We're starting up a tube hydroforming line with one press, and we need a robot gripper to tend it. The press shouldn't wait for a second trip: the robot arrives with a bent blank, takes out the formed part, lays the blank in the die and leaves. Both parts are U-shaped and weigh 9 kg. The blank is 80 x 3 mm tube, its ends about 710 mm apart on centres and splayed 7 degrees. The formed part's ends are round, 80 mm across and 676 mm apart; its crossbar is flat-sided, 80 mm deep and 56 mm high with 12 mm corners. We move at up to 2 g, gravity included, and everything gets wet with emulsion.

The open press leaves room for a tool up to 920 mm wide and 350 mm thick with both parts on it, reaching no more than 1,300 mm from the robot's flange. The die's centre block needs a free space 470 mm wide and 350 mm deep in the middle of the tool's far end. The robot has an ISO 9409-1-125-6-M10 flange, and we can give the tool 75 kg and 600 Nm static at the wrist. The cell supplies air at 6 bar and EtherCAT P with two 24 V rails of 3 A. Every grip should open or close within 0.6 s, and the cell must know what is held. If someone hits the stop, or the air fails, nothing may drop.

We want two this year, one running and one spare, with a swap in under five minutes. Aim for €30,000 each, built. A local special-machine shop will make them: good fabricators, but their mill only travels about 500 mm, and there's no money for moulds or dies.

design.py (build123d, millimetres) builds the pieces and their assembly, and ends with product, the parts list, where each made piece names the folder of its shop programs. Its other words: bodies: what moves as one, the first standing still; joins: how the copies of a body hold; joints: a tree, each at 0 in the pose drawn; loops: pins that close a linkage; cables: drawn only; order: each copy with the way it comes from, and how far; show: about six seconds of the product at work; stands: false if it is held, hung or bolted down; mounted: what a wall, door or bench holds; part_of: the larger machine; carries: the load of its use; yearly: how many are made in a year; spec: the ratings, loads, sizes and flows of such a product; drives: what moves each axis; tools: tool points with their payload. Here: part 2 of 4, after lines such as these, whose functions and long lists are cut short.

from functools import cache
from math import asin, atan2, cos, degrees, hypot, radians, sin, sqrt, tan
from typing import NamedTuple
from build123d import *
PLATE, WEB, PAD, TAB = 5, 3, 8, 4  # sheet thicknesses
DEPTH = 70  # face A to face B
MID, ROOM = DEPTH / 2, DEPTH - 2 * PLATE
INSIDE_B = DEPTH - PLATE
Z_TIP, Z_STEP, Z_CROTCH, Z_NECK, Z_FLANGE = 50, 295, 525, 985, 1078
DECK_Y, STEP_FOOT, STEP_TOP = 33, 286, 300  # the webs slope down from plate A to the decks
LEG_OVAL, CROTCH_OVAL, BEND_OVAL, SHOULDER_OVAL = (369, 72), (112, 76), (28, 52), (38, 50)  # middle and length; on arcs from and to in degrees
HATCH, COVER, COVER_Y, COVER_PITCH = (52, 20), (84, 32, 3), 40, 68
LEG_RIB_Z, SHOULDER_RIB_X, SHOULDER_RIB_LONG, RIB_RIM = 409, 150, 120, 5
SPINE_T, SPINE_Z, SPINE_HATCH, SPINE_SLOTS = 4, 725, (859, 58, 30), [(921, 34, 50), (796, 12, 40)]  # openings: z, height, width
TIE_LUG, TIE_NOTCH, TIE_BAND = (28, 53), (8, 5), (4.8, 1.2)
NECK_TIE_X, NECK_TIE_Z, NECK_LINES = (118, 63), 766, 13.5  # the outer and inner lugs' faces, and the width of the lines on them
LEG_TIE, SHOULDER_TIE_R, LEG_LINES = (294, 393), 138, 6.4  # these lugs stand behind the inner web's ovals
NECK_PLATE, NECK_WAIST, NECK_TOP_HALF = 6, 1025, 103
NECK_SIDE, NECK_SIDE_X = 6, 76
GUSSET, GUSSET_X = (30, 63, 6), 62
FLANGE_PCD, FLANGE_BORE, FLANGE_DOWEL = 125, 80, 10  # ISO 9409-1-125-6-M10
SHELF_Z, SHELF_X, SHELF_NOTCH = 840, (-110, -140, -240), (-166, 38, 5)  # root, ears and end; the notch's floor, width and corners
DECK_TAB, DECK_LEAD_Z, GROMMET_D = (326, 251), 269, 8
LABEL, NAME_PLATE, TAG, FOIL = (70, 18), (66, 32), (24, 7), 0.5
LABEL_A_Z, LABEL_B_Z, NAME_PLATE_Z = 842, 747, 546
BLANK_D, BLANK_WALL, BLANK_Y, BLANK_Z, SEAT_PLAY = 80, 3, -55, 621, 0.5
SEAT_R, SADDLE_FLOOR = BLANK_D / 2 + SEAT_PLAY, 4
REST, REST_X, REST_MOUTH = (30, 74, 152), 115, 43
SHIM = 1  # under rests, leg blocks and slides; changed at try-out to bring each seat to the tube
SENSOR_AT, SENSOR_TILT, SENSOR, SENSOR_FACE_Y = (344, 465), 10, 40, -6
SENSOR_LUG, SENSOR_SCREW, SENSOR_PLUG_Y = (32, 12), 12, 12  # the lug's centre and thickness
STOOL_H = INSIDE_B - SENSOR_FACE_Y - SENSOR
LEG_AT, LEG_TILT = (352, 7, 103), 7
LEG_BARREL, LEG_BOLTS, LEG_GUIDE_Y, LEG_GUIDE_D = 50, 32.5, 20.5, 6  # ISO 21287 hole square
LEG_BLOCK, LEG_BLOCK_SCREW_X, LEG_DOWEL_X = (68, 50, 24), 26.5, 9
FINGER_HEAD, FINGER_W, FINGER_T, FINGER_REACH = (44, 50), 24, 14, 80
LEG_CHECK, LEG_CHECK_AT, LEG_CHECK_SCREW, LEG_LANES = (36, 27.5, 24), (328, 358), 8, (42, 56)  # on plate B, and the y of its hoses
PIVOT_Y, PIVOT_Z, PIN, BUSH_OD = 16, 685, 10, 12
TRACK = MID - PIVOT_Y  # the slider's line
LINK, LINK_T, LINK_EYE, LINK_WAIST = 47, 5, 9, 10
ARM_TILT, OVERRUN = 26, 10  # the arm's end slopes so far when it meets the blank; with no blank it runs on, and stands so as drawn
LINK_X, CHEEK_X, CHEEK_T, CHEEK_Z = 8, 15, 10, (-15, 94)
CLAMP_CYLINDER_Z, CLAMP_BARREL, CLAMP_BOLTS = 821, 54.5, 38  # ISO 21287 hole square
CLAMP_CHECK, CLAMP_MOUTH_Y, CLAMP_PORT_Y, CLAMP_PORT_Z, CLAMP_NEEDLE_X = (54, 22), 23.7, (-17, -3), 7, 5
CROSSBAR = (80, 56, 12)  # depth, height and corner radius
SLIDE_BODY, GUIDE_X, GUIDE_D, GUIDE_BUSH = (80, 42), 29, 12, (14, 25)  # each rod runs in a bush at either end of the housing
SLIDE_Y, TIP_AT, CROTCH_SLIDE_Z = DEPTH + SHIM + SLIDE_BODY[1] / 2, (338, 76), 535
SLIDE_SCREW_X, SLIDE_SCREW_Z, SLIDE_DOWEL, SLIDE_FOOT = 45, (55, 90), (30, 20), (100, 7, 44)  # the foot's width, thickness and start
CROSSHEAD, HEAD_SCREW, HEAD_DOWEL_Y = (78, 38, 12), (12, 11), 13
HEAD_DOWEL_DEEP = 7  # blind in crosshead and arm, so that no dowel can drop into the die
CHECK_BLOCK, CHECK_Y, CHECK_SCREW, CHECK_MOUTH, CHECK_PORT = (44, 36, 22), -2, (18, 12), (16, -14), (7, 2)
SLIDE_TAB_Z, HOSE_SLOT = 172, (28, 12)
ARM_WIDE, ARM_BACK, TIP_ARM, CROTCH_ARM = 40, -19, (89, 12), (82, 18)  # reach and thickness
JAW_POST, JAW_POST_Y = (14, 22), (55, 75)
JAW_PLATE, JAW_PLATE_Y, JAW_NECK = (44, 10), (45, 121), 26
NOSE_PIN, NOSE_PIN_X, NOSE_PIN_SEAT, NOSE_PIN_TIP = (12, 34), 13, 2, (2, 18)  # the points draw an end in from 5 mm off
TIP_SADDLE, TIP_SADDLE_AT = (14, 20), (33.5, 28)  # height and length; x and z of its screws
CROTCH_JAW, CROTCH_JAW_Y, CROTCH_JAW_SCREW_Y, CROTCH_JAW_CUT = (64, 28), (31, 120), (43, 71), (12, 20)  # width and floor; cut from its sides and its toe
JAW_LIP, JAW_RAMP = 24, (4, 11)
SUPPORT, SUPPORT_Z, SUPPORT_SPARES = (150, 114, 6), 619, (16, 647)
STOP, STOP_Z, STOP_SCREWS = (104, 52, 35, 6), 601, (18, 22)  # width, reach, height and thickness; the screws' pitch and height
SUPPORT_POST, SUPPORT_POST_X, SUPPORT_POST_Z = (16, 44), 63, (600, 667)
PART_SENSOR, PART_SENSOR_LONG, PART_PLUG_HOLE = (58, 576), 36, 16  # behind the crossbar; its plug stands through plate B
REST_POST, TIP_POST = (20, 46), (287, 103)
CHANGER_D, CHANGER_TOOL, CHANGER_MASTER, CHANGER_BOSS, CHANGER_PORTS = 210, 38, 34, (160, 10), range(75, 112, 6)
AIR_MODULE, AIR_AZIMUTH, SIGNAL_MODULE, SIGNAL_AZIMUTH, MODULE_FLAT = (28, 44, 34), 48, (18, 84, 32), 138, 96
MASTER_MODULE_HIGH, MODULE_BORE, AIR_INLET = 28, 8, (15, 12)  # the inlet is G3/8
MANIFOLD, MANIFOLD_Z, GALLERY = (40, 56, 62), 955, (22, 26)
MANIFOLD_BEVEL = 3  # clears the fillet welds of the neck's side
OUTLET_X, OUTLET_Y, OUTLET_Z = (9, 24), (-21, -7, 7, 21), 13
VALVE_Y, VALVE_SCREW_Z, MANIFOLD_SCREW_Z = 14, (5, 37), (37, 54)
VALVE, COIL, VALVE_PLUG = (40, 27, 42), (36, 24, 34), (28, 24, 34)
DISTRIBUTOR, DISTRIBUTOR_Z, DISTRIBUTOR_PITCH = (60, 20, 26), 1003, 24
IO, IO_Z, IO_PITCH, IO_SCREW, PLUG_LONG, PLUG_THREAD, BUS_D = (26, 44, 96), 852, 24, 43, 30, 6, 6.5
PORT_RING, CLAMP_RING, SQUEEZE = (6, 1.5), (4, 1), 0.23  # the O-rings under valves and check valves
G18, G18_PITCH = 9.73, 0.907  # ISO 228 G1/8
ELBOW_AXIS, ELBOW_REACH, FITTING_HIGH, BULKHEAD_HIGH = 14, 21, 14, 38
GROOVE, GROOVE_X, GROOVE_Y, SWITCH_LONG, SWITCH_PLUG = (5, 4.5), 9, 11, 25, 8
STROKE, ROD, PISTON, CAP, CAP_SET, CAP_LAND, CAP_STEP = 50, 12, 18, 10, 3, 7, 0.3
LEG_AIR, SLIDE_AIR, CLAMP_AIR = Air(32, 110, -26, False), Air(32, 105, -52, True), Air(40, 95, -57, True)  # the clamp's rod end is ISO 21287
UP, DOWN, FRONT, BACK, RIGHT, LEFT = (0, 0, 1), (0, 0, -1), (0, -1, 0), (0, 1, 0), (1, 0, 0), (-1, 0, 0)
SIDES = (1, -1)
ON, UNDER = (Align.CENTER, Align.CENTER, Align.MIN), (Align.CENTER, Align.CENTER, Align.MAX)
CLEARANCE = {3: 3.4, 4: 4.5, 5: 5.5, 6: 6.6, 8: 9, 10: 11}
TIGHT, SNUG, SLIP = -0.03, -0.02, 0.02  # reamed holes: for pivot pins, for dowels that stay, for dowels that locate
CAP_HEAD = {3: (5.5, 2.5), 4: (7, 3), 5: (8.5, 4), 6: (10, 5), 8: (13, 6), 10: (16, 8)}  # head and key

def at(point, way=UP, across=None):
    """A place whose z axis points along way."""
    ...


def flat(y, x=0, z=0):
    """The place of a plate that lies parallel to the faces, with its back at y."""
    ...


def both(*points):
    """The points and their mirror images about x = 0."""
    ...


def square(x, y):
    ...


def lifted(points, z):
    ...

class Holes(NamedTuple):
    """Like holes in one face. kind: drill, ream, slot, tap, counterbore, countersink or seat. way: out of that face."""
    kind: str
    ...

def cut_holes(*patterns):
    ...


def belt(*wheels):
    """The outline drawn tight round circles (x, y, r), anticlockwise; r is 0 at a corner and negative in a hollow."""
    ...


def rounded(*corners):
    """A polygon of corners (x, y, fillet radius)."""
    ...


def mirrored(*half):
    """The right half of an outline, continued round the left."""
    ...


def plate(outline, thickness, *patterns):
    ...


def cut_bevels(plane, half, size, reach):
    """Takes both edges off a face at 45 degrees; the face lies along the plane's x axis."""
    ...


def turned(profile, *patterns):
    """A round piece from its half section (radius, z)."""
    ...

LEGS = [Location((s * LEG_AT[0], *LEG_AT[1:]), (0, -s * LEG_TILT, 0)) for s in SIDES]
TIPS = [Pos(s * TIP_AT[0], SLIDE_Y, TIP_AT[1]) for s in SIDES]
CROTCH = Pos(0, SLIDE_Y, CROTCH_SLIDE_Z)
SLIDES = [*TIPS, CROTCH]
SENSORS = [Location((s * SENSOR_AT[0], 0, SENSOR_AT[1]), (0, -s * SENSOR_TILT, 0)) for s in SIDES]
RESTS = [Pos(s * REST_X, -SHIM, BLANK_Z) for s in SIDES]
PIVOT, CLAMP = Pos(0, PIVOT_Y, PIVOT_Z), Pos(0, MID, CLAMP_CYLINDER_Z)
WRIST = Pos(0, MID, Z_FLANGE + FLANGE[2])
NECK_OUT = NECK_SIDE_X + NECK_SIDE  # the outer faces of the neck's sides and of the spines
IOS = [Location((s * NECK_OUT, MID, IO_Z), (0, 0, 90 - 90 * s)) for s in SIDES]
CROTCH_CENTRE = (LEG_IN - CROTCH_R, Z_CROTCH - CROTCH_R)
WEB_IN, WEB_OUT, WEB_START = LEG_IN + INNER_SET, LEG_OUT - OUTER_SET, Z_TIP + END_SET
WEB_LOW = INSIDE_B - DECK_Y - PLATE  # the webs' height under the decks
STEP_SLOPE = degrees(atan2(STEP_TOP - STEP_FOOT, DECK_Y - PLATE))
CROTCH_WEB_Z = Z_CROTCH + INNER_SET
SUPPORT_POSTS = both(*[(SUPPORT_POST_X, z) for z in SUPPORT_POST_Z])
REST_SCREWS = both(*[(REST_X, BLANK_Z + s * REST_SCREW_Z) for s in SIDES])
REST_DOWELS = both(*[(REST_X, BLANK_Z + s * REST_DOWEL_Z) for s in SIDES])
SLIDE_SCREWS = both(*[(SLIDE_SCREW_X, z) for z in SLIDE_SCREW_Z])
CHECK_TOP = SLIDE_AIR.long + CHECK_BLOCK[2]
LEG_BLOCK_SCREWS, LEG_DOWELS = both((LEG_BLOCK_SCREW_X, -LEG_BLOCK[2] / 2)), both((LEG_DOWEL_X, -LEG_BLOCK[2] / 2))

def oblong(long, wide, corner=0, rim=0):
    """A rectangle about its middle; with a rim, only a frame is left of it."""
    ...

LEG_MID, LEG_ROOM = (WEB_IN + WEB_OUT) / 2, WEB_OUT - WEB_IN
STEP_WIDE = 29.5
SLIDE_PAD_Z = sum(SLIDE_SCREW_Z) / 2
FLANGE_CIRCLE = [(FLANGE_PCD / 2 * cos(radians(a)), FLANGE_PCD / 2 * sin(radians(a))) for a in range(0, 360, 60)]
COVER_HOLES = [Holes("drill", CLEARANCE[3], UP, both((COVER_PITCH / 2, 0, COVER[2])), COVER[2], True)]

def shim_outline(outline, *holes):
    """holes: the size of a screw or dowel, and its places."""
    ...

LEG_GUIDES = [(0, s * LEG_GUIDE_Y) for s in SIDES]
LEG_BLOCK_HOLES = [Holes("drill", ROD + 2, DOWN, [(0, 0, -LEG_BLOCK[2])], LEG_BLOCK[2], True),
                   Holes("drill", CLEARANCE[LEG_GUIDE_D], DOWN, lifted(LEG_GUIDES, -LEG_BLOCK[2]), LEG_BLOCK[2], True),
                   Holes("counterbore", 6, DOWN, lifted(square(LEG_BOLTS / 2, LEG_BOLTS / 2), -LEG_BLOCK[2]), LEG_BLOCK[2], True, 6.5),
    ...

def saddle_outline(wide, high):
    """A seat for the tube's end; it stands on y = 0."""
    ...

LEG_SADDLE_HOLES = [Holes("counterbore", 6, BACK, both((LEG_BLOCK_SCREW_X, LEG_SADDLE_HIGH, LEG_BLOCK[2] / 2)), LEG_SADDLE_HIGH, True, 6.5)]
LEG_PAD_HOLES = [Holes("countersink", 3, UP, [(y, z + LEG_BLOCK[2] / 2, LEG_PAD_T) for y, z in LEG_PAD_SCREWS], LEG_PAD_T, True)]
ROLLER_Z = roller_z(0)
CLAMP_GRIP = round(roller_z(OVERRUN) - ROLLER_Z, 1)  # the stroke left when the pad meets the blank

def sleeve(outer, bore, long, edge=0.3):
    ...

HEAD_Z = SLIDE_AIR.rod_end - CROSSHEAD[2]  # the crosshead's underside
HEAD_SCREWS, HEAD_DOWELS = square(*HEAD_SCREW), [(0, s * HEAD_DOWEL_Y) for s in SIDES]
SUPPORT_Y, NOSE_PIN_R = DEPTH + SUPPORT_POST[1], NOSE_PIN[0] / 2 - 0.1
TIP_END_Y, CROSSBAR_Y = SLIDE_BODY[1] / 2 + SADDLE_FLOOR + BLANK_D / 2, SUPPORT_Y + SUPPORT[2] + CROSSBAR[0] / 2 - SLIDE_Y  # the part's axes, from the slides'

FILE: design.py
NOSE_PIN_Y = round(TIP_END_Y + sqrt((SEAT_R + NOSE_PIN_R) ** 2 - NOSE_PIN_X ** 2), 1)
JAW_POSTS, NOSE_PINS, CROTCH_JAW_SCREWS = [(0, y) for y in JAW_POST_Y], both((NOSE_PIN_X, NOSE_PIN_Y)), [(0, y) for y in CROTCH_JAW_SCREW_Y]
JAW_LIP_Y = CROSSBAR_Y + CROSSBAR[0] / 2 + SEAT_PLAY
CROTCH_GRIP = STOP_Z - CROSSBAR[1] - (CROTCH_SLIDE_Z + HEAD_Z + CROTCH_JAW[1])  # the stroke at which the jaw meets the crossbar
TIP_ARM_HOLES = [Holes("counterbore", 5, DOWN, lifted(HEAD_SCREWS, 0), TIP_ARM[1], True, 5.5),
                 Holes("ream", 4, UP, lifted(HEAD_DOWELS, TIP_ARM[1]), HEAD_DOWEL_DEEP, sink=0.4, fit=SLIP),
                 Holes("counterbore", 6, DOWN, lifted(JAW_POSTS, 0), TIP_ARM[1], True, 6.5)]
CROTCH_ARM_HOLES = [Holes("counterbore", 5, DOWN, lifted(HEAD_SCREWS, 0), CROTCH_ARM[1], True, 6.5),
                    Holes("ream", 4, UP, lifted(HEAD_DOWELS, CROTCH_ARM[1]), HEAD_DOWEL_DEEP, sink=0.4, fit=SLIP),
                    Holes("counterbore", 8, DOWN, lifted(CROTCH_JAW_SCREWS, 0), CROTCH_ARM[1], True, 8.5)]


def arm_outline(reach):
    return rounded(*mirrored((ARM_WIDE / 2, ARM_BACK, 2), (ARM_WIDE / 2, reach, 2)))


def make_tip_arm():
    return plate(arm_outline(TIP_ARM[0]), TIP_ARM[1], *TIP_ARM_HOLES)


def make_crotch_arm():
    return plate(arm_outline(CROTCH_ARM[0]), CROTCH_ARM[1], *CROTCH_ARM_HOLES)


JAW_POST_PROFILE = sleeve(JAW_POST[0], CLEARANCE[6], JAW_POST[1], 0.5)


def make_jaw_post():
    return turned(JAW_POST_PROFILE)


JAW_PLATE_HOLES = [Holes("tap", 6, UP, lifted(JAW_POSTS, JAW_PLATE[1]), JAW_PLATE[1], True),
                   Holes("drill", CLEARANCE[5], UP, lifted(NOSE_PINS, JAW_PLATE[1]), JAW_PLATE[1], True),
                   Holes("seat", NOSE_PIN[0], UP, lifted(NOSE_PINS, JAW_PLATE[1]), NOSE_PIN_SEAT)]


def jaw_plate_outline():
    near, far = JAW_PLATE_Y
    return rounded(*mirrored((JAW_NECK / 2, near, 4), (JAW_NECK / 2, far - 32, 10), (JAW_PLATE[0] / 2, far - 22, 6), (JAW_PLATE[0] / 2, far, 8)))


def make_jaw_plate():
    return plate(jaw_plate_outline(), JAW_PLATE[1], *JAW_PLATE_HOLES)


NOSE_PIN_PROFILE = [(0, 0), (NOSE_PIN_R - 0.5, 0), (NOSE_PIN_R, 0.5), (NOSE_PIN_R, NOSE_PIN[1] - NOSE_PIN_TIP[1]),
                    (NOSE_PIN_TIP[0] / 2, NOSE_PIN[1]), (0, NOSE_PIN[1])]
NOSE_PIN_HOLES = [Holes("tap", 5, DOWN, [(0, 0, 0)], 10)]


def make_nose_pin():
    return turned(NOSE_PIN_PROFILE, *NOSE_PIN_HOLES)


TIP_SADDLE_HOLES = [Holes("counterbore", 4, BACK, both((TIP_SADDLE_AT[0], TIP_SADDLE[0], TIP_SADDLE[1] / 2)), TIP_SADDLE[0], True, 5)]


def tip_saddle_outline():
    return saddle_outline(SLIDE_BODY[0], TIP_SADDLE[0])


def make_tip_saddle():
    return plate(tip_saddle_outline(), TIP_SADDLE[1], *TIP_SADDLE_HOLES)


def slide_shim_outline():
    body, foot, start = SLIDE_BODY[0] / 2, SLIDE_FOOT[0] / 2, SLIDE_FOOT[2]
    outline = rounded(*mirrored((body, 0, 2), (body, start, 2), (foot, start, 2), (foot, SLIDE_AIR.long, 2)))
    return shim_outline(outline, (5, SLIDE_SCREWS), (6, both(SLIDE_DOWEL)))


def make_slide_shim():
    return plate(slide_shim_outline(), SHIM)


CROTCH_JAW_HOLES = [Holes("tap", 8, DOWN, lifted(CROTCH_JAW_SCREWS, 0), CROTCH_JAW[1], True)]


def crotch_jaw_outline():
    """The crossbar lies on the floor, behind the lip; the lip's ramp draws it against the support plate."""
    (heel, toe), floor = CROTCH_JAW_Y, CROTCH_JAW[1]
    top = floor + JAW_LIP
    return rounded((heel, 0, 0), (CROTCH_ARM[0], 0, 0), (toe, CROTCH_JAW_CUT[1], 6), (toe, top, 2), (JAW_LIP_Y + JAW_RAMP[0], top, 2),
                   (JAW_LIP_Y, top - JAW_RAMP[1], 0), (JAW_LIP_Y, floor, CROSSBAR[2] - 1.5), (heel, floor, 3))


def make_crotch_jaw():
    half = CROTCH_JAW[0] / 2
    with BuildPart() as jaw:
        extrude(Plane.YZ * crotch_jaw_outline(), half, both=True)
        cut_bevels(Plane.XZ, half, CROTCH_JAW_CUT[0], CROTCH_JAW_Y[1])  # its sides slope in to the arm's width
        cut_holes(*CROTCH_JAW_HOLES)
    return jaw.part


STOP_HOLES = [Holes("countersink", 6, BACK, [(i * STOP_SCREWS[0], STOP[3], STOP_SCREWS[1]) for i in (-1, 0, 1)], STOP[3], True)]
SUPPORT_TAPS = [(x, z - SUPPORT_Z) for x, z in [(i * STOP_SCREWS[0], STOP_Z + STOP_SCREWS[1]) for i in (-1, 0, 1)] + both(SUPPORT_SPARES)]
SUPPORT_HOLES = [Holes("countersink", 6, UP, [(x, z - SUPPORT_Z, SUPPORT[2]) for x, z in SUPPORT_POSTS], SUPPORT[2], True),
                 Holes("tap", 12, UP, [(-PART_SENSOR[0], PART_SENSOR[1] - SUPPORT_Z, SUPPORT[2])], SUPPORT[2], True, fine=1),
                 Holes("tap", 6, UP, lifted(SUPPORT_TAPS, SUPPORT[2]), SUPPORT[2], True)]


def support_outline():
    return oblong(*SUPPORT[:2], 3)


def make_support_plate():
    return plate(support_outline(), SUPPORT[2], *SUPPORT_HOLES)


def make_crossbar_stop():  # the fixed jaw
    wide, reach, high, t = STOP
    with BuildPart() as stop:
        with BuildSketch(Plane.YZ):
            add(rounded((0, high, 0), (0, 0, 2 * t), (reach, 0, 0), (reach, t, 0), (t, t, t), (t, high, 0)))
        extrude(amount=wide / 2, both=True)
        cut_holes(*STOP_HOLES)
    return stop.part


SUPPORT_POST_PROFILE = sleeve(SUPPORT_POST[0], 0, SUPPORT_POST[1], 0.5)
SUPPORT_POST_HOLES = [Holes("tap", 6, UP, [(0, 0, SUPPORT_POST[1])], 13), Holes("tap", 6, DOWN, [(0, 0, 0)], 13)]


def make_support_post():
    return turned(SUPPORT_POST_PROFILE, *SUPPORT_POST_HOLES)


REST_POST_PROFILE = sleeve(REST_POST[0], 0, REST_POST[1], 1.5)
REST_POST_HOLES = [Holes("counterbore", 5, UP, [(0, 0, REST_POST[1])], REST_POST[1], True, 6)]


def make_rest_post():
    return turned(REST_POST_PROFILE, *REST_POST_HOLES)


# ================================================================ valve manifold: it lies against the neck on x = 0
OUTLETS = [(OUTLET_X[0], y) for y in OUTLET_Y] + [(OUTLET_X[1], y) for y in OUTLET_Y[2:]]  # the second valve feeds two cylinders
MANIFOLD_HOLES = [Holes("tap", G18, BACK, [(GALLERY[0], MANIFOLD[1] / 2, GALLERY[1])], 8, sink=46),  # supply gallery
                  Holes("tap", G18, UP, [(GALLERY[0], VALVE_Y, MANIFOLD[2])], 8, sink=MANIFOLD[2] - GALLERY[1]),
                  Holes("tap", G18, DOWN, lifted(OUTLETS, 0), 8, sink=OUTLET_Z + 4),  # ports 2 and 4 of both valves
                  Holes("drill", 5, RIGHT, [(MANIFOLD[0], y, OUTLET_Z) for y in OUTLET_Y], MANIFOLD[0] - OUTLET_X[0]),
                  Holes("drill", 5, RIGHT, [(MANIFOLD[0], s * VALVE_Y, GALLERY[1]) for s in SIDES], MANIFOLD[0] - GALLERY[0]),
                  Holes("tap", 4, RIGHT, [(MANIFOLD[0], s * VALVE_Y, z) for s in SIDES for z in VALVE_SCREW_Z], 8),
                  Holes("counterbore", 5, RIGHT, [(MANIFOLD[0], 0, z) for z in MANIFOLD_SCREW_Z], MANIFOLD[0], True, 6)]


def manifold_outline():
    return rounded((-MANIFOLD[1] / 2, 0, 1), (MANIFOLD[1] / 2, 0, 1), (MANIFOLD[1] / 2, MANIFOLD[2], 1), (-MANIFOLD[1] / 2, MANIFOLD[2], 1))


def make_manifold():
    with BuildPart() as block:
        extrude(Plane.YZ * manifold_outline(), MANIFOLD[0], dir=RIGHT)
        cut_bevels(Plane.YX, MANIFOLD[1] / 2, MANIFOLD_BEVEL, MANIFOLD[2])
        cut_holes(*MANIFOLD_HOLES)
    return block.part


# ================================================================ bought: fasteners
def cut_socket(key, top, deep):
    extrude(Pos(0, 0, top) * Face(Wire.make_polygon([Vector(key / sqrt(3), 0).rotate(Axis.Z, a) for a in range(0, 360, 60)])),
            deep, dir=DOWN, mode=Mode.SUBTRACT)


def screw(d, long, head, key, deep):
    tip = min(0.12 * d, 0.6)
    with BuildPart() as part:
        add(turned([(0, -long), (d / 2 - tip, -long), (d / 2, tip - long), *head, (0, head[-1][1])]))
        cut_socket(key, head[-1][1], deep)
    return part.part


@cache
def make_cap_screw(d, long):  # ISO 4762
    head, key = CAP_HEAD[d]
    return screw(d, long, [(d / 2, 0), (head / 2, 0), (head / 2, 0.9 * d), (0.45 * head, d)], key, 0.55 * d)


@cache
def make_flat_screw(d, long):  # ISO 10642
    return screw(d, long, [(d / 2, -0.62 * d), (1.12 * d, 0)], CAP_HEAD[d][1] * 0.8, 0.44 * d)


def make_button_screw():  # ISO 7380 M3x6
    return screw(3, 6, [(1.5, 0), (2.85, 0), (2.85, 0.3), (2.25, 1.1), (1.3, 1.65)], 2, 1)


@cache
def make_dowel(d, long):
    return turned(sleeve(d, 0, long, 0.1 * d))


def make_bush(long):  # pressed into an H7 seat its bore is E10, which leaves 0.01 to 0.08 on an m6 pin
    return turned(sleeve(BUSH_OD, PIN + 0.05, long))


def hexagon(across_flats, z, high):
    extrude(Pos(0, 0, z) * Face(Wire.make_polygon([Vector(across_flats / sqrt(3), 0).rotate(Axis.Z, a) for a in range(0, 360, 60)])), high, dir=UP)


def make_sensor_nut():
    with BuildPart() as nut:
        hexagon(18, 0, 6)
        Cylinder(6, 6, align=ON, mode=Mode.SUBTRACT)
    return nut.part


# ================================================================ bought: cylinders, with what is in them
def ring(outer, bore, z, high):
    return turned([(bore / 2, z), (outer / 2, z), (outer / 2, z + high), (bore / 2, z + high)])


def cut_bore(air):
    Cylinder(air.bore / 2, air.long, align=ON, mode=Mode.SUBTRACT)
    with Locations(Pos(), at((0, 0, air.long), DOWN)):
        Cylinder(air.bore / 2 + CAP_STEP, CAP_SET + CAP_LAND - 0.5, align=ON, mode=Mode.SUBTRACT)  # the caps' seats
        with Locations((0, 0, CAP_SET)):
            Cylinder(air.bore / 2 + CAP_STEP + 0.85, 1.2, align=UNDER, mode=Mode.SUBTRACT)  # circlip grooves


def cut_channels(air, mouths, d):
    """From the check valve on the rear face into both ends of the bore."""
    for (x, y), z in zip(mouths, air.ports):
        cut_holes(Holes("drill", d, UP, [(x, y, air.long)], air.long - z + d / 2))
        with Locations(at((0, 0, z), tuple(Vector(x, y).normalized()), UP)):
            Cylinder(0.4 * d, hypot(x, y), align=ON, mode=Mode.SUBTRACT)


def bolt_holes(air, bolts):
    return [Holes("tap", 6, way, lifted(square(bolts / 2, bolts / 2), z), 14) for way, z in ((DOWN, 0), (UP, air.long))]


LEG_PORTS, CLAMP_MOUTHS = [(LEG_BARREL / 2, 0, z) for z in LEG_AIR.ports], [(0, s * CLAMP_MOUTH_Y) for s in SIDES]
LEG_BARREL_HOLES = [*bolt_holes(LEG_AIR, LEG_BOLTS), Holes("tap", G18, RIGHT, LEG_PORTS, 6.5, True), Holes("drill", 3, RIGHT, LEG_PORTS, LEG_BARREL / 2),
                    Holes("drill", LEG_GUIDE_D + 0.06, DOWN, lifted(LEG_GUIDES, 0), LEG_AIR.long, True)]
CLAMP_BARREL_HOLES = bolt_holes(CLAMP_AIR, CLAMP_BOLTS)


def barrel(air, side, holes, mouths=()):
    with BuildPart() as part:
        with BuildSketch():
            RectangleRounded(side, side, 4)
            with Locations(*square(GROOVE_X, (side - GROOVE[1]) / 2)):  # switch grooves on all four faces
                Rectangle(*GROOVE, mode=Mode.SUBTRACT)
            with Locations(*square((side - GROOVE[1]) / 2, GROOVE_Y)):
                Rectangle(*GROOVE[::-1], mode=Mode.SUBTRACT)
        extrude(amount=air.long)
        cut_bore(air)
        cut_holes(*holes)
        cut_channels(air, mouths, CLAMP_RING[0] - 1)
    return part.part


def make_leg_barrel():
    return barrel(LEG_AIR, LEG_BARREL, LEG_BARREL_HOLES)


def make_clamp_barrel():
    return barrel(CLAMP_AIR, CLAMP_BARREL, CLAMP_BARREL_HOLES, CLAMP_MOUTHS)


SLIDE_GROOVES = both((GROOVE_X, (SLIDE_BODY[1] - GROOVE[1]) / 2))  # over the bore, 5 mm from the magnet
SLIDE_HOLES = [Holes("drill", CLEARANCE[5], BACK, [(x, SLIDE_FOOT[1] - SLIDE_BODY[1] / 2, z) for x, z in SLIDE_SCREWS], SLIDE_FOOT[1], True),
               *[Holes(kind, 6, FRONT, [(x, -SLIDE_BODY[1] / 2, z)], 8, fit=SLIP) for kind, (x, z) in zip(("ream", "slot"), both(SLIDE_DOWEL))],
               Holes("tap", 5, UP, lifted(both(CHECK_SCREW), SLIDE_AIR.long), 10),
               Holes("tap", 4, BACK, both((TIP_SADDLE_AT[0], SLIDE_BODY[1] / 2, TIP_SADDLE_AT[1])), 9)]


def make_slide_housing():
    wide, thick, start = SLIDE_FOOT
    with BuildPart() as housing:
        with BuildSketch():
            RectangleRounded(*SLIDE_BODY, 2)
            with Locations(*both((GUIDE_X, 0))):
                Circle(GUIDE_BUSH[0] / 2, mode=Mode.SUBTRACT)
            with Locations(*SLIDE_GROOVES):
                Rectangle(*GROOVE, mode=Mode.SUBTRACT)
        extrude(amount=SLIDE_AIR.long)
        with Locations((0, -SLIDE_BODY[1] / 2, start)):
            Box(wide, thick, SLIDE_AIR.long - start, align=(Align.CENTER, Align.MIN, Align.MIN))
        cut_bore(SLIDE_AIR)
        cut_holes(*SLIDE_HOLES)
        cut_channels(SLIDE_AIR, both(CHECK_MOUTH), PORT_RING[0] - 2)
    return housing.part


def cap_rim(air, long):
    """A cap's outside: land with its O-ring groove, then a step that lets the air by."""
    r = air.bore / 2 + CAP_STEP
    return [(r, 0), (r, 2.1), (r - 1.65, 2.1), (r - 1.65, 4.9), (r, 4.9), (r, CAP_LAND - 0.5), (r - 2, CAP_LAND - 0.5), (r - 2, long)]


def make_front_cap(air):
    return turned([(7.5, 0), *cap_rim(air, air.front_cap), (ROD / 2 + 0.03, air.front_cap), (ROD / 2 + 0.03, 5), (9, 5), (9, 1), (7.5, 1)])


def make_rear_cap(air):
    return turned([(0, 0), *cap_rim(air, CAP), (0, CAP)])


def make_cap_seal(air):
    with BuildPart() as seal:
        with Locations((0, 0, 3.5)):
            Torus(air.bore / 2 + CAP_STEP - 0.65, 1)
    return seal.part


def make_circlip(air):
    with BuildPart() as clip:
        add(ring(air.bore + 2 * CAP_STEP + 1.7, air.bore - 5, -1.2, 1.2))
        Box(air.bore, 5, 3, align=(Align.MIN, Align.CENTER, Align.CENTER), mode=Mode.SUBTRACT)
    return clip.part


def make_rod_seal():
    lip = ROD / 2 - 0.4  # as it is before it is squeezed
    return turned([(9, 1), (9, 5), (7.6, 5), (lip, 3.6), (lip, 2.4), (7.6, 1)])


PISTON_RINGS = {"seal": (2.5, 4, 3), "magnet": (7.5, 3, 5), "band": (11.5, 4, 1.5)}  # place, width and depth of each groove


def rod_thread(air):
    return Holes("tap", 8, DOWN, [(0, 0, air.rod_end)], 14)


def make_piston(air):
    r, z = air.bore / 2, air.piston
    grooves = [p for low, wide,
               deep in PISTON_RINGS.values() for p in ((r - 0.2, z + low), (r - deep, z + low), (r - deep, z + low + wide), (r - 0.2, z + low + wide))]
    return turned([(0, air.rod_end), (ROD / 2 - 0.5, air.rod_end), (ROD / 2, air.rod_end + 0.5), (ROD / 2, z), (10, z), (10, z + 1), (r - 0.2, z + 1), *grooves,
                   (r - 0.2, z + PISTON - 1), (10, z + PISTON - 1), (10, z + PISTON), (0, z + PISTON)], rod_thread(air))


def make_piston_ring(air, kind):
    low, wide, deep = PISTON_RINGS[kind]
    over, spare = {"seal": (0.8, 1.1), "magnet": (-0.6, 0), "band": (-0.06, 0)}[kind]  # the seal is drawn as it is before it is squeezed
    return ring(air.bore + over, air.bore - 2 * deep, air.piston + low, wide - spare)


LEG_GUIDE_HOLES = [Holes("tap", 4, DOWN, [(0, 0, 0)], 8)]


def make_leg_guide_rod():
    return turned(sleeve(LEG_GUIDE_D, 0, LEG_AIR.long + 16), *LEG_GUIDE_HOLES)


GUIDE_HOLES = [Holes("tap", 6, DOWN, [(0, 0, 0)], 13)]


def make_guide_rod():
    return turned(sleeve(GUIDE_D, 0, SLIDE_AIR.long - SLIDE_AIR.rod_end, 0.5), *GUIDE_HOLES)


def make_guide_bush():
    return ring(GUIDE_BUSH[0], GUIDE_D + 0.05, 0, GUIDE_BUSH[1])


CROSSHEAD_HOLES = [Holes("counterbore", 8, DOWN, [(0, 0, 0)], CROSSHEAD[2], True, 8.5),
                   Holes("counterbore", 6, DOWN, both((GUIDE_X, 0, 0)), CROSSHEAD[2], True, 6.5),
                   Holes("tap", 5, DOWN, lifted(HEAD_SCREWS, 0), CROSSHEAD[2], True), Holes("ream", 4, DOWN, lifted(HEAD_DOWELS, 0), HEAD_DOWEL_DEEP)]


def make_crosshead():
    return plate(oblong(*CROSSHEAD[:2], 3), CROSSHEAD[2], *CROSSHEAD_HOLES)


# ================================================================ bought: air parts; spools and poppets are left out
def ring_seats(size, way, points):
    bore, cord = size
    return Holes("seat", bore + 2 * cord, way, points, round(cord * (1 - SQUEEZE), 2))


def make_port_ring(size):
    """As it is before it is squeezed; its seat lies under z = 0."""
    with BuildPart() as seal:
        with Locations((0, 0, -ring_seats(size, UP, []).depth / 2)):
            Torus(sum(size) / 2, size[1] / 2)
    return seal.part


def add_adjusters(needles, bleeds):
    """A throttle's slotted needle, and the button that bleeds a locked chamber."""
    with Locations(*needles):
        Cylinder(3, 2, align=ON)
    with Locations(*[u * Pos(0, 0, 1) for u in needles]):
        Box(0.8, 7, 1, align=ON, mode=Mode.SUBTRACT)
    with Locations(*bleeds):
        Cylinder(1.5, 2, align=ON)


CHECK_MOUTHS = lifted(both(CHECK_MOUTH), 0)
CHECK_HOLES = [Holes("drill", CLEARANCE[5], UP, lifted(both(CHECK_SCREW), CHECK_BLOCK[2]), CHECK_BLOCK[2], True),
               Holes("tap", G18, UP, lifted(both(CHECK_PORT), CHECK_BLOCK[2]), 8),
               Holes("drill", 4, DOWN, CHECK_MOUTHS, 8), ring_seats(PORT_RING, DOWN, CHECK_MOUTHS)]


def make_check_valve():
    wide, deep, high = CHECK_BLOCK
    with BuildPart() as valve:
        with BuildSketch(Pos(0, CHECK_Y)):
            RectangleRounded(wide, deep, 2)
        extrude(amount=high)
        cut_holes(*CHECK_HOLES)
        add_adjusters(*[[at((s * wide / 2, y, high / 2), (s, 0, 0)) for s in SIDES] for y in (CHECK_MOUTH[1], CHECK_SCREW[1] - 1)])
    return valve.part


CLAMP_CHECK_HOLES = [Holes("drill", CLEARANCE[6], UP, [(s * CLAMP_BOLTS / 2, s * CLAMP_BOLTS / 2, CLAMP_CHECK[1]) for s in SIDES], CLAMP_CHECK[1], True),
                     Holes("tap", G18, RIGHT, [(CLAMP_CHECK[0] / 2, y, CLAMP_PORT_Z) for y in CLAMP_PORT_Y], 8),
                     Holes("drill", 3, DOWN, lifted(CLAMP_MOUTHS, 0), 3), ring_seats(CLAMP_RING, DOWN, lifted(CLAMP_MOUTHS, 0))]


def make_clamp_check_valve():
    """Its needles face the neck's access hole in plate A, its bleeds the one in plate B."""
    side, high = CLAMP_CHECK
    with BuildPart() as valve:
        extrude(oblong(side, side, 2), high)
        cut_holes(*CLAMP_CHECK_HOLES)
        add_adjusters(*[[at(p, (0, s, 0)) for p in both((CLAMP_NEEDLE_X, s * side / 2, CLAMP_PORT_Z))] for s in (-1, 1)])
    return valve.part


LEG_CHECK_HOLES = [Holes("tap", 5, BACK, [(0, 0, s * LEG_CHECK_SCREW) for s in SIDES], 9),
                   *[Holes("drill", 6.2, (s, 0, 0), [(s * LEG_CHECK[0] / 2, y - INSIDE_B, 0) for y in LEG_LANES], 13) for s in SIDES]]


def make_leg_check_valve():
    """Both hoses run through it. Its two sunk bleeds are pressed with a rod through the leg's access hole in plate A."""
    with BuildPart() as valve:
        Box(*LEG_CHECK, align=(Align.CENTER, Align.MAX, Align.CENTER))
        fillet(valve.edges().filter_by(Axis.Y), 2)
        cut_holes(*LEG_CHECK_HOLES, Holes("drill", 4, FRONT, both((LEG_CHECK[0] / 2 - 3, -LEG_CHECK[1], LEG_CHECK_SCREW)), 1))
    return valve.part


def port_stud():
    Cylinder(G18 / 2, 6, align=UNDER)


def make_elbow(tube, needle=False, banjo=False):
    """Swivelling push-in elbow: the tube goes in from +x. With a needle it is a one-way throttle; a banjo is tightened by a key from above."""
    r = tube / 2 + 3.4
    top = ELBOW_AXIS + r + 0.5
    with BuildPart() as elbow:
        port_stud()
        if banjo:
            Cylinder(r - 0.4, 5, align=ON)
        else:
            hexagon(12, 0, 5)
        with Locations((0, 0, 5)):
            Cylinder(r + 0.1, top - 5, align=ON)
            if needle:
                Cylinder(2.5, top - 1.5, align=ON)
        with Locations(at((ELBOW_REACH, 0, ELBOW_AXIS), RIGHT)):
            Cylinder(r - 0.6, ELBOW_REACH, align=UNDER)
            Cylinder(tube / 2 + 0.1, 14, align=UNDER, mode=Mode.SUBTRACT)
            Cylinder(2, ELBOW_REACH + 2.5, align=UNDER, mode=Mode.SUBTRACT)
        with Locations((0, 0, ELBOW_AXIS + 3)):
            Cylinder(2.1, ELBOW_AXIS + 9, align=UNDER, mode=Mode.SUBTRACT)
        if banjo:
            cut_socket(5, top, 3)
    return elbow.part


def make_straight_fitting():
    with BuildPart() as fitting:
        add(turned([(2, -6), (G18 / 2, -6), (G18 / 2, 0), (6.4, 0), (6.4, FITTING_HIGH - 3), (5, FITTING_HIGH - 2),
                    (5, FITTING_HIGH), (3.1, FITTING_HIGH), (3.1, 3), (2, 3)]))
        cut_socket(4.1, 3, 5)
    return fitting.part


def make_port_plug():
    with BuildPart() as plug:
        port_stud()
        Cylinder(7, 3, align=ON)
        cut_socket(5, 3, 5)
    return plug.part


BULKHEAD_TAIL = 20

def make_bulkhead():
    with BuildPart() as union:
        add(turned([(0, -BULKHEAD_TAIL), (5, -BULKHEAD_TAIL), (6, 1 - BULKHEAD_TAIL), (6, 26), (7, 27), (7, 33), (4.5, BULKHEAD_HIGH), (0, BULKHEAD_HIGH)]))
        hexagon(17, 0, 6)
        hexagon(15, 12, 11)
        Cylinder(3.1, 2 * BULKHEAD_HIGH, mode=Mode.SUBTRACT)
    return union.part


VALVE_MOUTHS = [(0, OUTLET_Y[2], OUTLET_Z - 1), (0, OUTLET_Y[1], OUTLET_Z - 1), (0, 0, GALLERY[1] - 1)]
VALVE_HOLES = [Holes("counterbore", 4, RIGHT, [(VALVE[0], 0, z - 1) for z in VALVE_SCREW_Z], VALVE[0], True, 2),
               Holes("drill", 5, LEFT, VALVE_MOUTHS, 12), ring_seats(PORT_RING, LEFT, VALVE_MOUTHS)]
COIL_SOCKET = (VALVE[0], 0, VALVE[2] + COIL[2] / 2)
VALVE_GLAND = (VALVE_PLUG[0] / 2, 0, -VALVE_PLUG[2] / 2)


def make_valve_body():
    with BuildPart() as valve:
        Box(*VALVE, align=(Align.MIN, Align.CENTER, Align.MIN))
        fillet(valve.edges().filter_by(Axis.X), 1.5)
        cut_holes(*VALVE_HOLES)
    return valve.part


def make_valve_coils():
    with BuildPart() as coils:
        with BuildSketch(Plane.XY.offset(VALVE[2])):
            with Locations(*[(VALVE[0] - k * COIL[0] / 4, 0) for k in (1, 3)]):
                RectangleRounded(COIL[0] / 2, COIL[1], 3)
        extrude(amount=COIL[2])
        with Locations(at(COIL_SOCKET, RIGHT)):
            Cylinder(5, 8, align=UNDER, mode=Mode.SUBTRACT)
    return coils.part


def make_valve_plug():
    with BuildPart() as plug:
        Box(*VALVE_PLUG, align=(Align.MIN, Align.CENTER, Align.CENTER))
        fillet(plug.edges(), 4)
        with Locations(at((0, 0, 0), LEFT)):
            Cylinder(5, 7, align=ON)
        with BuildSketch(Plane(at(VALVE_GLAND, DOWN))):
            RegularPolygon(7, 6, major_radius=False)
        extrude(amount=5)
        with Locations(at(VALVE_GLAND, DOWN)):
            Cylinder(5.5, 10, align=ON)
            Cylinder(2.6, 10, align=ON, mode=Mode.SUBTRACT)
    return plug.part


DISTRIBUTOR_PORTS = [((s * DISTRIBUTOR[0] / 2, DISTRIBUTOR[1] / 2, z), (s, 0, 0), tube) for s, z, tube in ((1, 6, 10), (1, -7, 8), (-1, 0, 8))]


def make_distributor():
    """The inlet and one outlet on the right, one outlet on the left; it stands on y = 0."""
    long, deep, high = DISTRIBUTOR
    with BuildPart() as block:
        Box(long - 20, deep, high, align=(Align.CENTER, Align.MIN, Align.CENTER))
        fillet(block.edges().filter_by(Axis.X), 2)
        for mouth, way, tube in DISTRIBUTOR_PORTS:
            with Locations(at(mouth, way)):
                Cylinder(tube / 2 + 1.8, 10, align=UNDER)
                Cylinder(tube / 2 + 0.1, 12, align=UNDER, mode=Mode.SUBTRACT)
        with Locations((0, deep / 2, 7)):  # the gallery that joins the ports
            Box(long - 24, 6, 6, mode=Mode.SUBTRACT)
        with Locations(*both((long / 2 - 13.5, deep / 2, 0))):
            Box(3, 6, high - 6, mode=Mode.SUBTRACT)
        cut_holes(Holes("drill", CLEARANCE[4], BACK, both((DISTRIBUTOR_PITCH / 2, deep, 0)), deep, True))
    return block.part


def make_pressure_switch():
    with BuildPart() as switch:
        port_stud()
        hexagon(17, 0, 8)
        Cylinder(9.5, 28, align=ON)
        Cylinder(4, 34, align=ON)
    return switch.part


# ================================================================ bought: sensors and electrics
SENSOR_CAP = 8


def make_sensor_body():
    back = SENSOR_FACE_Y + SENSOR
    with BuildPart() as body:
        with BuildSketch(Plane.XZ.offset(-back)):
            RectangleRounded(SENSOR, SENSOR, 3)
        extrude(amount=SENSOR - SENSOR_CAP)
        with BuildSketch(Plane.XZ.offset(-back)):
            add(belt((-SENSOR / 2, 0, 0), (SENSOR / 2, 0, 0), (0, SENSOR_LUG[0], SENSOR / 2)))
        extrude(amount=SENSOR_LUG[1])
        cut_holes(Holes("drill", CLEARANCE[4], BACK, both((SENSOR_SCREW, back, SENSOR_LUG[0])), SENSOR_LUG[1], True))
    return body.part


def make_sensor_face():
    with BuildPart() as cap:
        with BuildSketch(Plane.XZ.offset(-SENSOR_FACE_Y - SENSOR_CAP)):
            RectangleRounded(SENSOR, SENSOR, 3)
        extrude(amount=SENSOR_CAP)
        chamfer(cap.faces().sort_by(Axis.Y)[0].edges(), 1)
    return cap.part


SENSOR_PLUG = 26


def make_sensor_connector():
    return turned([(0, 0), (6, 0), (6, 6), (7, 6), (7, 16), (5, 18), (4, SENSOR_PLUG), (0, SENSOR_PLUG)])


def make_part_sensor():
    return turned(sleeve(12, 0, PART_SENSOR_LONG, 0.5))


def make_part_sensor_plug():  # M8
    return turned([(0, 0), (4, 0), (4, 2), (5, 2), (5, 9), (4.5, 10), (4.5, 20), (3, SENSOR_PLUG), (0, SENSOR_PLUG)])


PLUG_BARB = [(r, SWITCH_LONG / 2 - z) for r, z in ((0, 0), (0, 4), (1.2, 4), (1.6, 3), (1.2, 3), (1.2, 0))]  # the plug snaps into the switch


def make_piston_switch():
    with BuildPart() as switch:
        Box(*GROOVE, SWITCH_LONG)
        add(turned(PLUG_BARB), mode=Mode.SUBTRACT)
    return switch.part


def make_switch_plug():
    with BuildPart() as plug:
        with BuildSketch(Plane.XY.offset(SWITCH_LONG / 2)):
            RectangleRounded(GROOVE[0] - 0.2, GROOVE[1] - 0.2, 1.5)
        extrude(amount=SWITCH_PLUG)
        add(turned(PLUG_BARB))
    return plug.part


GLAND_LONG, GLAND_TAIL = 12, 8


def make_gland():
    with BuildPart() as gland:
        add(turned([(0, -GLAND_TAIL), (4, -GLAND_TAIL), (4, 0), (5, 0), (5, GLAND_LONG - 3), (3, GLAND_LONG), (0, GLAND_LONG)]))
        hexagon(11, 0, 3)
        Cylinder(1.7, 2 * GLAND_LONG, mode=Mode.SUBTRACT)
    return gland.part


def make_grommet():
    r = GROMMET_D / 2
    return turned([(r - 1.5, -PLATE - 1.5), (r - 0.5, -PLATE - 1.5), (r + 0.7, -PLATE), (r, -PLATE), (r, 0), (r + 1.5, 0), (r + 1, 1), (r - 1.5, 1)])


def make_shelf_grommet():
    """A rubber channel on the floor of the shelf's notch, which lies on x = 0."""
    wall, lip = 1, 3
    with BuildPart() as grommet:
        with BuildSketch(Plane.XZ):
            with Locations(((wall - lip) / 2, 0)):
                RectangleRounded(wall + lip, PLATE + 2 * wall, wall / 2)
            Rectangle(lip, PLATE, align=(Align.MAX, Align.CENTER), mode=Mode.SUBTRACT)
        extrude(amount=SHELF_NOTCH[1] / 2 - SHELF_NOTCH[2], both=True)
    return grommet.part


def make_tie(lines):
    """A cable tie as it lies round a lug and the lines beside it, which are so wide."""
    (wide, band), low, high = TIE_BAND, TIE_NOTCH[1], TIE_LUG[1]
    with BuildPart() as tie:
        with BuildSketch(Plane.XZ):
            with Locations(((lines - WEB) / 2, (low + high) / 2)):
                RectangleRounded(lines + WEB + 2 * band, high - low + 2 * band, band)
                Rectangle(lines + WEB, high - low, mode=Mode.SUBTRACT)
        extrude(amount=wide / 2, both=True)
        with Locations(at((lines, 0, (low + high) / 2), RIGHT)):  # its head faces the opening
            Box(8, 8, 6, align=ON)
    return tie.part


IO_SOCKETS = [(IO[0], s * IO_PITCH / 2, k * IO_PITCH) for s in SIDES for k in (1.5, 0.5, -0.5, -1.5)]
IO_HOLES = [Holes("tap", 8, RIGHT, IO_SOCKETS, PLUG_THREAD + 0.6, True, fine=1),
            Holes("counterbore", 4, RIGHT, [(IO[0], 0, s * IO_SCREW) for s in SIDES], IO[0], True, IO[0] - 8)]


def make_io_module():
    with BuildPart() as module:
        Box(*IO, align=(Align.MIN, Align.CENTER, Align.CENTER))
        fillet(module.edges().filter_by(Axis.X), 4)
        cut_holes(*IO_HOLES)
    return module.part


PLUG_NUT = [(4, -PLUG_THREAD), (4, 0), (5, 0), (5, 7)]


def make_m8_plug(cable, deep):
    """Its cable is drawn so deep into it."""
    floor = [(0, PLUG_LONG - deep), (0, -PLUG_THREAD)] if deep < PLUG_LONG else []
    return turned([*PLUG_NUT, (4.5, 8), (4.5, 20), (4, PLUG_LONG), (cable / 2, PLUG_LONG), (cable / 2, PLUG_LONG - deep), *floor])


def make_socket_cap():
    return turned([*PLUG_NUT, (4, 8), (0, 8), (0, -PLUG_THREAD)])


# ================================================================ bought: tool changer; its ball lock is left out
CHANGER_HOLES = [Holes("tap", 10, DOWN, lifted(FLANGE_CIRCLE, 0), 22), Holes("ream", FLANGE_DOWEL, DOWN, [(0, -FLANGE_PCD / 2, 0)], 14)]
CHANGER_TOP = CHANGER_TOOL + CHANGER_MASTER + CHANGER_BOSS[1]
LOCK_R, LOCK_DEEP = 36, 26


def cut_module_flats():
    with Locations(*[Rot(0, 0, a) * Pos(MODULE_FLAT, 0, 0) for a in (SIGNAL_AZIMUTH, AIR_AZIMUTH)]):
        Box(CHANGER_D / 2, CHANGER_D / 2, CHANGER_TOP, align=(Align.MIN, Align.CENTER, Align.MIN), mode=Mode.SUBTRACT)


def make_changer_tool_plate():
    r, pilot = CHANGER_D / 2, FLANGE_BORE / 2 - 0.02
    with BuildPart() as half:
        add(turned([(0, -6), (pilot - 1, -6), (pilot, -5), (pilot, 0), (r - 2, 0), (r, 2), (r, CHANGER_TOOL - 2), (r - 2, CHANGER_TOOL),
                    (LOCK_R, CHANGER_TOOL), (LOCK_R, CHANGER_TOOL - LOCK_DEEP), (0, CHANGER_TOOL - LOCK_DEEP)]))
        cut_module_flats()
        cut_holes(*CHANGER_HOLES)
        with Locations(*[Rot(0, 0, a) * at((r, 0, CHANGER_TOOL - 12), RIGHT) for a in CHANGER_PORTS]):
            Cylinder(2.5, 4, align=UNDER, mode=Mode.SUBTRACT)
    return half.part


def make_changer_master():  # its top is ISO 9409-1-125-6-M10
    r, boss, low, top = CHANGER_D / 2, CHANGER_BOSS[0] / 2, CHANGER_TOOL, CHANGER_TOP
    deck, pilot = top - CHANGER_BOSS[1], FLANGE_BORE / 2
    with BuildPart() as half:
        add(turned([(0, low - LOCK_DEEP + 2), (LOCK_R - 0.05, low - LOCK_DEEP + 2), (LOCK_R - 0.05, low), (r - 2, low), (r, low + 2), (r, deck - 6),
                    (r - 6, deck), (boss, deck), (boss, top), (pilot, top), (pilot, top + 5), (pilot - 1, top + 6), (0, top + 6)]))
        cut_module_flats()
        cut_holes(Holes("counterbore", 10, DOWN, lifted(FLANGE_CIRCLE, low), top - low, True, 24),
                  Holes("ream", FLANGE_DOWEL, UP, [(0, -FLANGE_PCD / 2, top)], 12))
    return half.part


# The modules of the two halves meet on z = 0.
AIR_OUTLET, SIGNAL_OUTLET = (AIR_MODULE[0] - 9, 0, -AIR_MODULE[2]), (SIGNAL_MODULE[0] / 2, SIGNAL_MODULE[1] / 2, -SIGNAL_MODULE[2] / 2)


def add_module(size, high, edge):
    extrude(rounded((0, -size[1] / 2, 0), (size[0] - edge, -size[1] / 2, 0), (size[0], edge - size[1] / 2, 0),
                    (size[0], size[1] / 2 - edge, 0), (size[0] - edge, size[1] / 2, 0), (0, size[1] / 2, 0)), high, dir=UP)


def make_air_module():
    deep, _, high = AIR_MODULE
    with BuildPart() as module:
        add_module(AIR_MODULE, -high, 4)
        cut_holes(Holes("drill", 6, RIGHT, [(deep, y, z - high / 2) for y, z in square(11, 10)], 2), Holes("drill", 10.2, DOWN, [AIR_OUTLET], 14),
                  Holes("drill", MODULE_BORE, DOWN, [AIR_OUTLET], high, True))
    return module.part


def make_signal_module():
    with BuildPart() as module:
        add_module(SIGNAL_MODULE, -SIGNAL_MODULE[2], 3)
        cut_holes(Holes("drill", BUS_D + 0.2, BACK, [SIGNAL_OUTLET], 12))
    return module.part


def make_master_air_module():
    """The robot's air comes in on top; the two ports in its face lock and unlock the changer."""
    inlet = [(AIR_OUTLET[0], 0, MASTER_MODULE_HIGH)]
    with BuildPart() as module:
        add_module(AIR_MODULE, MASTER_MODULE_HIGH, 4)
        cut_holes(Holes("drill", AIR_INLET[0], UP, inlet, AIR_INLET[1]), Holes("drill", MODULE_BORE, UP, inlet, MASTER_MODULE_HIGH, True),
                  Holes("tap", G18, RIGHT, [(AIR_MODULE[0], s * 11, 8) for s in SIDES], 8))
    return module.part


def make_master_signal_module():
    """The robot's cable is plugged into the keyed socket on its end."""
    with BuildPart() as module:
        add_module(SIGNAL_MODULE, MASTER_MODULE_HIGH, 3)
        with Locations(at((SIGNAL_MODULE[0] / 2, -SIGNAL_MODULE[1] / 2, MASTER_MODULE_HIGH / 2), FRONT)):
            Cylinder(6, 10, align=ON)
            Cylinder(4.5, 10, align=ON, mode=Mode.SUBTRACT)
            with Locations((0, 4.2, 0)):
                Box(1.5, 1.6, 9, align=ON)
    return module.part


# ================================================================ where the copies go
def in_holes(places, h, sunk=0):
    """Screws or fittings in a pattern of holes, for each place of its piece."""
    deep = sunk + (h.sink if h.kind == "counterbore" else 0)
    return [u * at(tuple(Vector(p) - Vector(h.way) * deep), h.way) for u in places for p in h.points]


def on_plates(points, y, way):
    return [at((x, y, z), way) for x, z in points]


def along_x(x, y, z, side=1):
    return PIVOT * at((side * x, y, z), (side, 0, 0))


FINGERS = [u * Pos(0, 0, LEG_AIR.rod_end - FINGER_T) for u in LEGS]
CROSSHEADS = [u * Pos(0, 0, HEAD_Z) for u in SLIDES]
TIP_ARMS = [u * Pos(0, 0, HEAD_Z - TIP_ARM[1]) for u in TIPS]
JAW_PLATES = [u * Pos(0, 0, HEAD_Z + JAW_POST[1]) for u in TIPS]
CROTCH_ARM_AT = CROTCH * Pos(0, 0, HEAD_Z - CROTCH_ARM[1])
CHECKS = [u * Pos(0, 0, SLIDE_AIR.long) for u in SLIDES]
SUPPORT_AT = at((0, SUPPORT_Y, SUPPORT_Z), BACK, LEFT)
STOP_AT, ARM_AT = Pos(0, SUPPORT_Y + SUPPORT[2], STOP_Z), PIVOT * Rot(ARM_TILT + OVERRUN, 0, 0)
NECK_TIES = [at((s * x, INSIDE_B, NECK_TIE_Z), FRONT, (s * k, 0, 0)) for x, k in zip(NECK_TIE_X, SIDES) for s in SIDES]
SHOULDER_TIE_ANGLE = sum(BEND_OVAL) / 2
LEG_TIES = [at((s * LEG_TIE[0], INSIDE_B, LEG_TIE[1]), FRONT, (-s, 0, 0)) for s in SIDES]
LEG_TIES += [Location((s * CROTCH_CENTRE[0], INSIDE_B, CROTCH_CENTRE[1]), (0, -s * SHOULDER_TIE_ANGLE, 0)) * at((s * SHOULDER_TIE_R, 0, 0), FRONT, (-s, 0, 0))
             for s in SIDES]
LEG_SADDLES = [u * at((0, -LEG_BLOCK[1] / 2, -LEG_BLOCK[2]), UP, LEFT) for u in LEGS]
TIP_SADDLES = [u * Pos(0, SLIDE_BODY[1] / 2, TIP_SADDLE_AT[1] - TIP_SADDLE[1] / 2) for u in TIPS]
CROTCH_JAW_AT, CLAMP_CHECK_AT = CROTCH * Pos(0, 0, HEAD_Z), CLAMP * Pos(0, 0, CLAMP_AIR.long)
ROLLERS = [along_x(LINK_X + LINK_T + 0.25, TRACK, ROLLER_Z, s) for s in SIDES]
LEG_PADS = [u * at((LEG_BLOCK[0] / 2, 0, -LEG_BLOCK[2] / 2), RIGHT) for u in LEGS]
TABS = [at((s * DECK_TAB[0], DECK_Y, DECK_TAB[1] + TAB), DOWN) for s in SIDES] + [u * Pos(0, DEPTH - SLIDE_Y, SLIDE_TAB_Z) for u in SLIDES]
COVER_AT = at((0, COVER_Y, CROTCH_WEB_Z), DOWN)
DISTRIBUTOR_AT = Pos(0, DEPTH + NECK_PLATE, DISTRIBUTOR_Z)
SIGNAL_AT, AIR_AT = [WRIST * Rot(0, 0, a) * Pos(MODULE_FLAT, 0, CHANGER_TOOL) for a in (SIGNAL_AZIMUTH, AIR_AZIMUTH)]
LEG_HOSE_SLOPE = 35
LEG_BARRELS = [LEGS[0], LEGS[1] * Rot(0, 0, 180)]  # their ports look outward
LEG_THROTTLES = [u * at((s * LEG_BARREL / 2, 0, z), (s, 0, 0), way) for s, u in zip(SIDES, LEGS)
                 for z, way in zip(LEG_AIR.ports, (UP, (0, cos(radians(LEG_HOSE_SLOPE)), sin(radians(LEG_HOSE_SLOPE)))))]
LEG_CHECKS = [Pos(s * LEG_CHECK_AT[0], INSIDE_B, LEG_CHECK_AT[1]) for s in SIDES]
SLIDE_ELBOWS = [u * at((*p, CHECK_TOP), UP, FRONT) for u in SLIDES for p in both(CHECK_PORT)]
CLAMP_FITTINGS = in_holes([CLAMP_CHECK_AT], CLAMP_CHECK_HOLES[1])
SOCKETS, BUS_SOCKETS = in_holes(IOS, IO_HOLES[0]), (4, 0, 12, 8)  # the bus goes in and out by the top row of each module


def switches(place, air, grooves, strokes=(0, STROKE), way=UP, across=RIGHT):
    """Each lies over the piston's magnet at one of two strokes, counted from the rod being out; its plug points along way."""
    return [place * at((*p, CAP_SET + air.front_cap + PISTON / 2 + stroke), way, across) for p, stroke in zip(grooves, strokes)]


def caps(places, air):
    return [u * Pos(0, 0, CAP_SET) for u in places], [u * at((0, 0, air.long - CAP_SET), DOWN) for u in places]


LEG_CAPS, SLIDE_CAPS, CLAMP_CAPS = caps(LEGS, LEG_AIR), caps(SLIDES, SLIDE_AIR), caps([CLAMP], CLAMP_AIR)
LEG_SWITCHES = [u for s, leg in zip(SIDES, LEGS) for u in switches(leg, LEG_AIR, both((s * (LEG_BARREL - GROOVE[1]) / 2, GROOVE_Y)), across=BACK)]
SLIDE_SWITCHES = [u for slide, shut in zip(SLIDES, (STROKE, STROKE, CROTCH_GRIP)) for u in switches(slide, SLIDE_AIR, SLIDE_GROOVES, (0, shut))]
CLAMP_SWITCHES = switches(CLAMP, CLAMP_AIR, [((CLAMP_BARREL - GROOVE[1]) / 2, -s * GROOVE_Y) for s in SIDES], (CLAMP_GRIP, STROKE), DOWN, BACK)
SWITCHES = LEG_SWITCHES + SLIDE_SWITCHES + CLAMP_SWITCHES

CAP_SCREWS = {  # thread and length
    "Rest screw": (8, 25), "Sensor screw": (4, 16), "Leg cylinder screw": (6, 30), "Leg block screw": (6, 65), "Finger rod screw": (8, 16),
    "Finger guide screw": (4, 20), "Leg nose screw": (5, 16), "Clamp pad screw": (6, 20), "Shoe screw": (6, 16), "Cheek screw": (5, 12),
    "Clamp cylinder screw": (6, 20), "Bracket screw": (6, 16), "Crosshead rod screw": (8, 16), "Crosshead guide screw": (6, 16),
    "Slide screw": (5, 20), "Tip arm screw": (5, 16), "Jaw post screw": (6, 35), "Nose pin screw": (5, 16), "Crotch arm screw": (5, 20),
    "Crotch jaw screw": (8, 30), "Support post screw": (6, 16), "Rest post screw": (5, 45), "Check valve screw": (5, 30), "Manifold screw": (5, 40),
    "Valve screw": (4, 45), "Distributor screw": (4, 25), "Module screw": (4, 12), "Flange screw": (10, 30), "Tip saddle screw": (4, 16),
    "Clamp check screw": (6, 30), "Leg check screw": (5, 12),
}
PLACES = {
    "Plate B": [flat(DEPTH)],
    "Plate A": [flat(PLATE)],
    "Inner web": [flat(INSIDE_B)],
    "Right web": [flat(INSIDE_B)],
    "Left web": [flat(INSIDE_B)],
    "Deck": [flat(DECK_Y + PLATE), at((0, DECK_Y, 0), BACK, LEFT)],
    "Step closure": [Pos(s * LEG_MID, DECK_Y, STEP_FOOT) * Rot(-STEP_SLOPE, 0, 0) * Pos(0, -STEP_WIDE / 2, -WEB) for s in SIDES],
    "Tip closure": [Pos(s * LEG_MID, INSIDE_B - WEB_LOW / 2, WEB_START - WEB) for s in SIDES],
    "Leg rib": [Pos(s * LEG_MID, MID, LEG_RIB_Z) for s in SIDES],
    "Shoulder rib": [at((s * SHOULDER_RIB_X, MID, CROTCH_WEB_Z + WEB + SHOULDER_RIB_LONG / 2), (s, 0, 0)) for s in SIDES],
    "Spine": [at((x, MID, SPINE_Z), RIGHT) for x in (NECK_OUT - SPINE_T, -NECK_OUT)],
    "Tie lug": [u * at((0, 0, 0), LEFT, FRONT) for u in NECK_TIES + LEG_TIES],
    "Slide pad": [u * flat(INSIDE_B - SLIDE_Y, 0, SLIDE_PAD_Z) for u in SLIDES],
    "Deck pad": [u * flat(DECK_Y + PLATE + PAD - LEG_AT[1], 0, -LEG_BLOCK[2] / 2) for u in LEGS],
    "Sensor stool": [u * Pos(0, INSIDE_B - STOOL_H, 0) for u in SENSORS],
    "Gland tab": TABS,
    "Front neck plate": [flat(0, 0, Z_NECK)],
    "Back neck plate": [at((0, DEPTH, Z_NECK), BACK, LEFT)],
    "Neck side": [at((s * NECK_SIDE_X, MID, Z_NECK), (s, 0, 0), (0, s, 0)) for s in SIDES],
    "Gusset": [at((s * GUSSET_X - k * GUSSET[2] / 2, MID + k * (DEPTH / 2 + NECK_PLATE), Z_FLANGE), (k, 0, 0), (0, k, 0)) for k in SIDES for s in SIDES],
    "Flange": [Pos(0, MID, Z_FLANGE)],
    "Shelf": [Pos(0, 0, SHELF_Z)],
    "Crotch cover": [COVER_AT],
    "Cover screw": in_holes([COVER_AT], COVER_HOLES[0]),
    "Label plate": [flat(0, 0, LABEL_A_Z), at((0, DEPTH, LABEL_B_Z), BACK)],
    "Name plate": [flat(0, 0, NAME_PLATE_Z)],
    "Sensor tag": [u * flat(0, 0, -SENSOR / 2 - 3 - TAG[1]) for u in SENSORS],
    "Rest": RESTS,
    "Rest shim": [flat(0, s * REST_X, BLANK_Z) for s in SIDES],
    "Rest screw": on_plates(REST_SCREWS, PLATE, BACK),
    "Rest dowel": on_plates(REST_DOWELS, PLATE, FRONT),
    "Sensor body": SENSORS,
    "Sensor face": SENSORS,
    "Sensor connector": [u * Pos(0, SENSOR_PLUG_Y, SENSOR / 2) for u in SENSORS],
    "Sensor screw": [u * at((s * SENSOR_SCREW, SENSOR_FACE_Y + SENSOR - SENSOR_LUG[1], SENSOR_LUG[0]), FRONT) for u in SENSORS for s in SIDES],
    "Leg block": LEGS,
    "Leg cylinder screw": in_holes(LEGS, LEG_BLOCK_HOLES[2]),
    "Leg shim": [u * flat(LEG_BLOCK[1] / 2 + SHIM, 0, -LEG_BLOCK[2] / 2) for u in LEGS],
    "Leg saddle": LEG_SADDLES,
    "Leg block screw": in_holes(LEG_SADDLES, LEG_SADDLE_HOLES[0]),
    "Leg dowel": [u * at((x, LEG_BLOCK[1] / 2 + SHIM - 7, z), BACK) for u in LEGS for x, z in LEG_DOWELS],
    "Leg pad": LEG_PADS,
    "Leg pad screw": in_holes(LEG_PADS, LEG_PAD_HOLES[0]),
    "Leg finger": FINGERS,
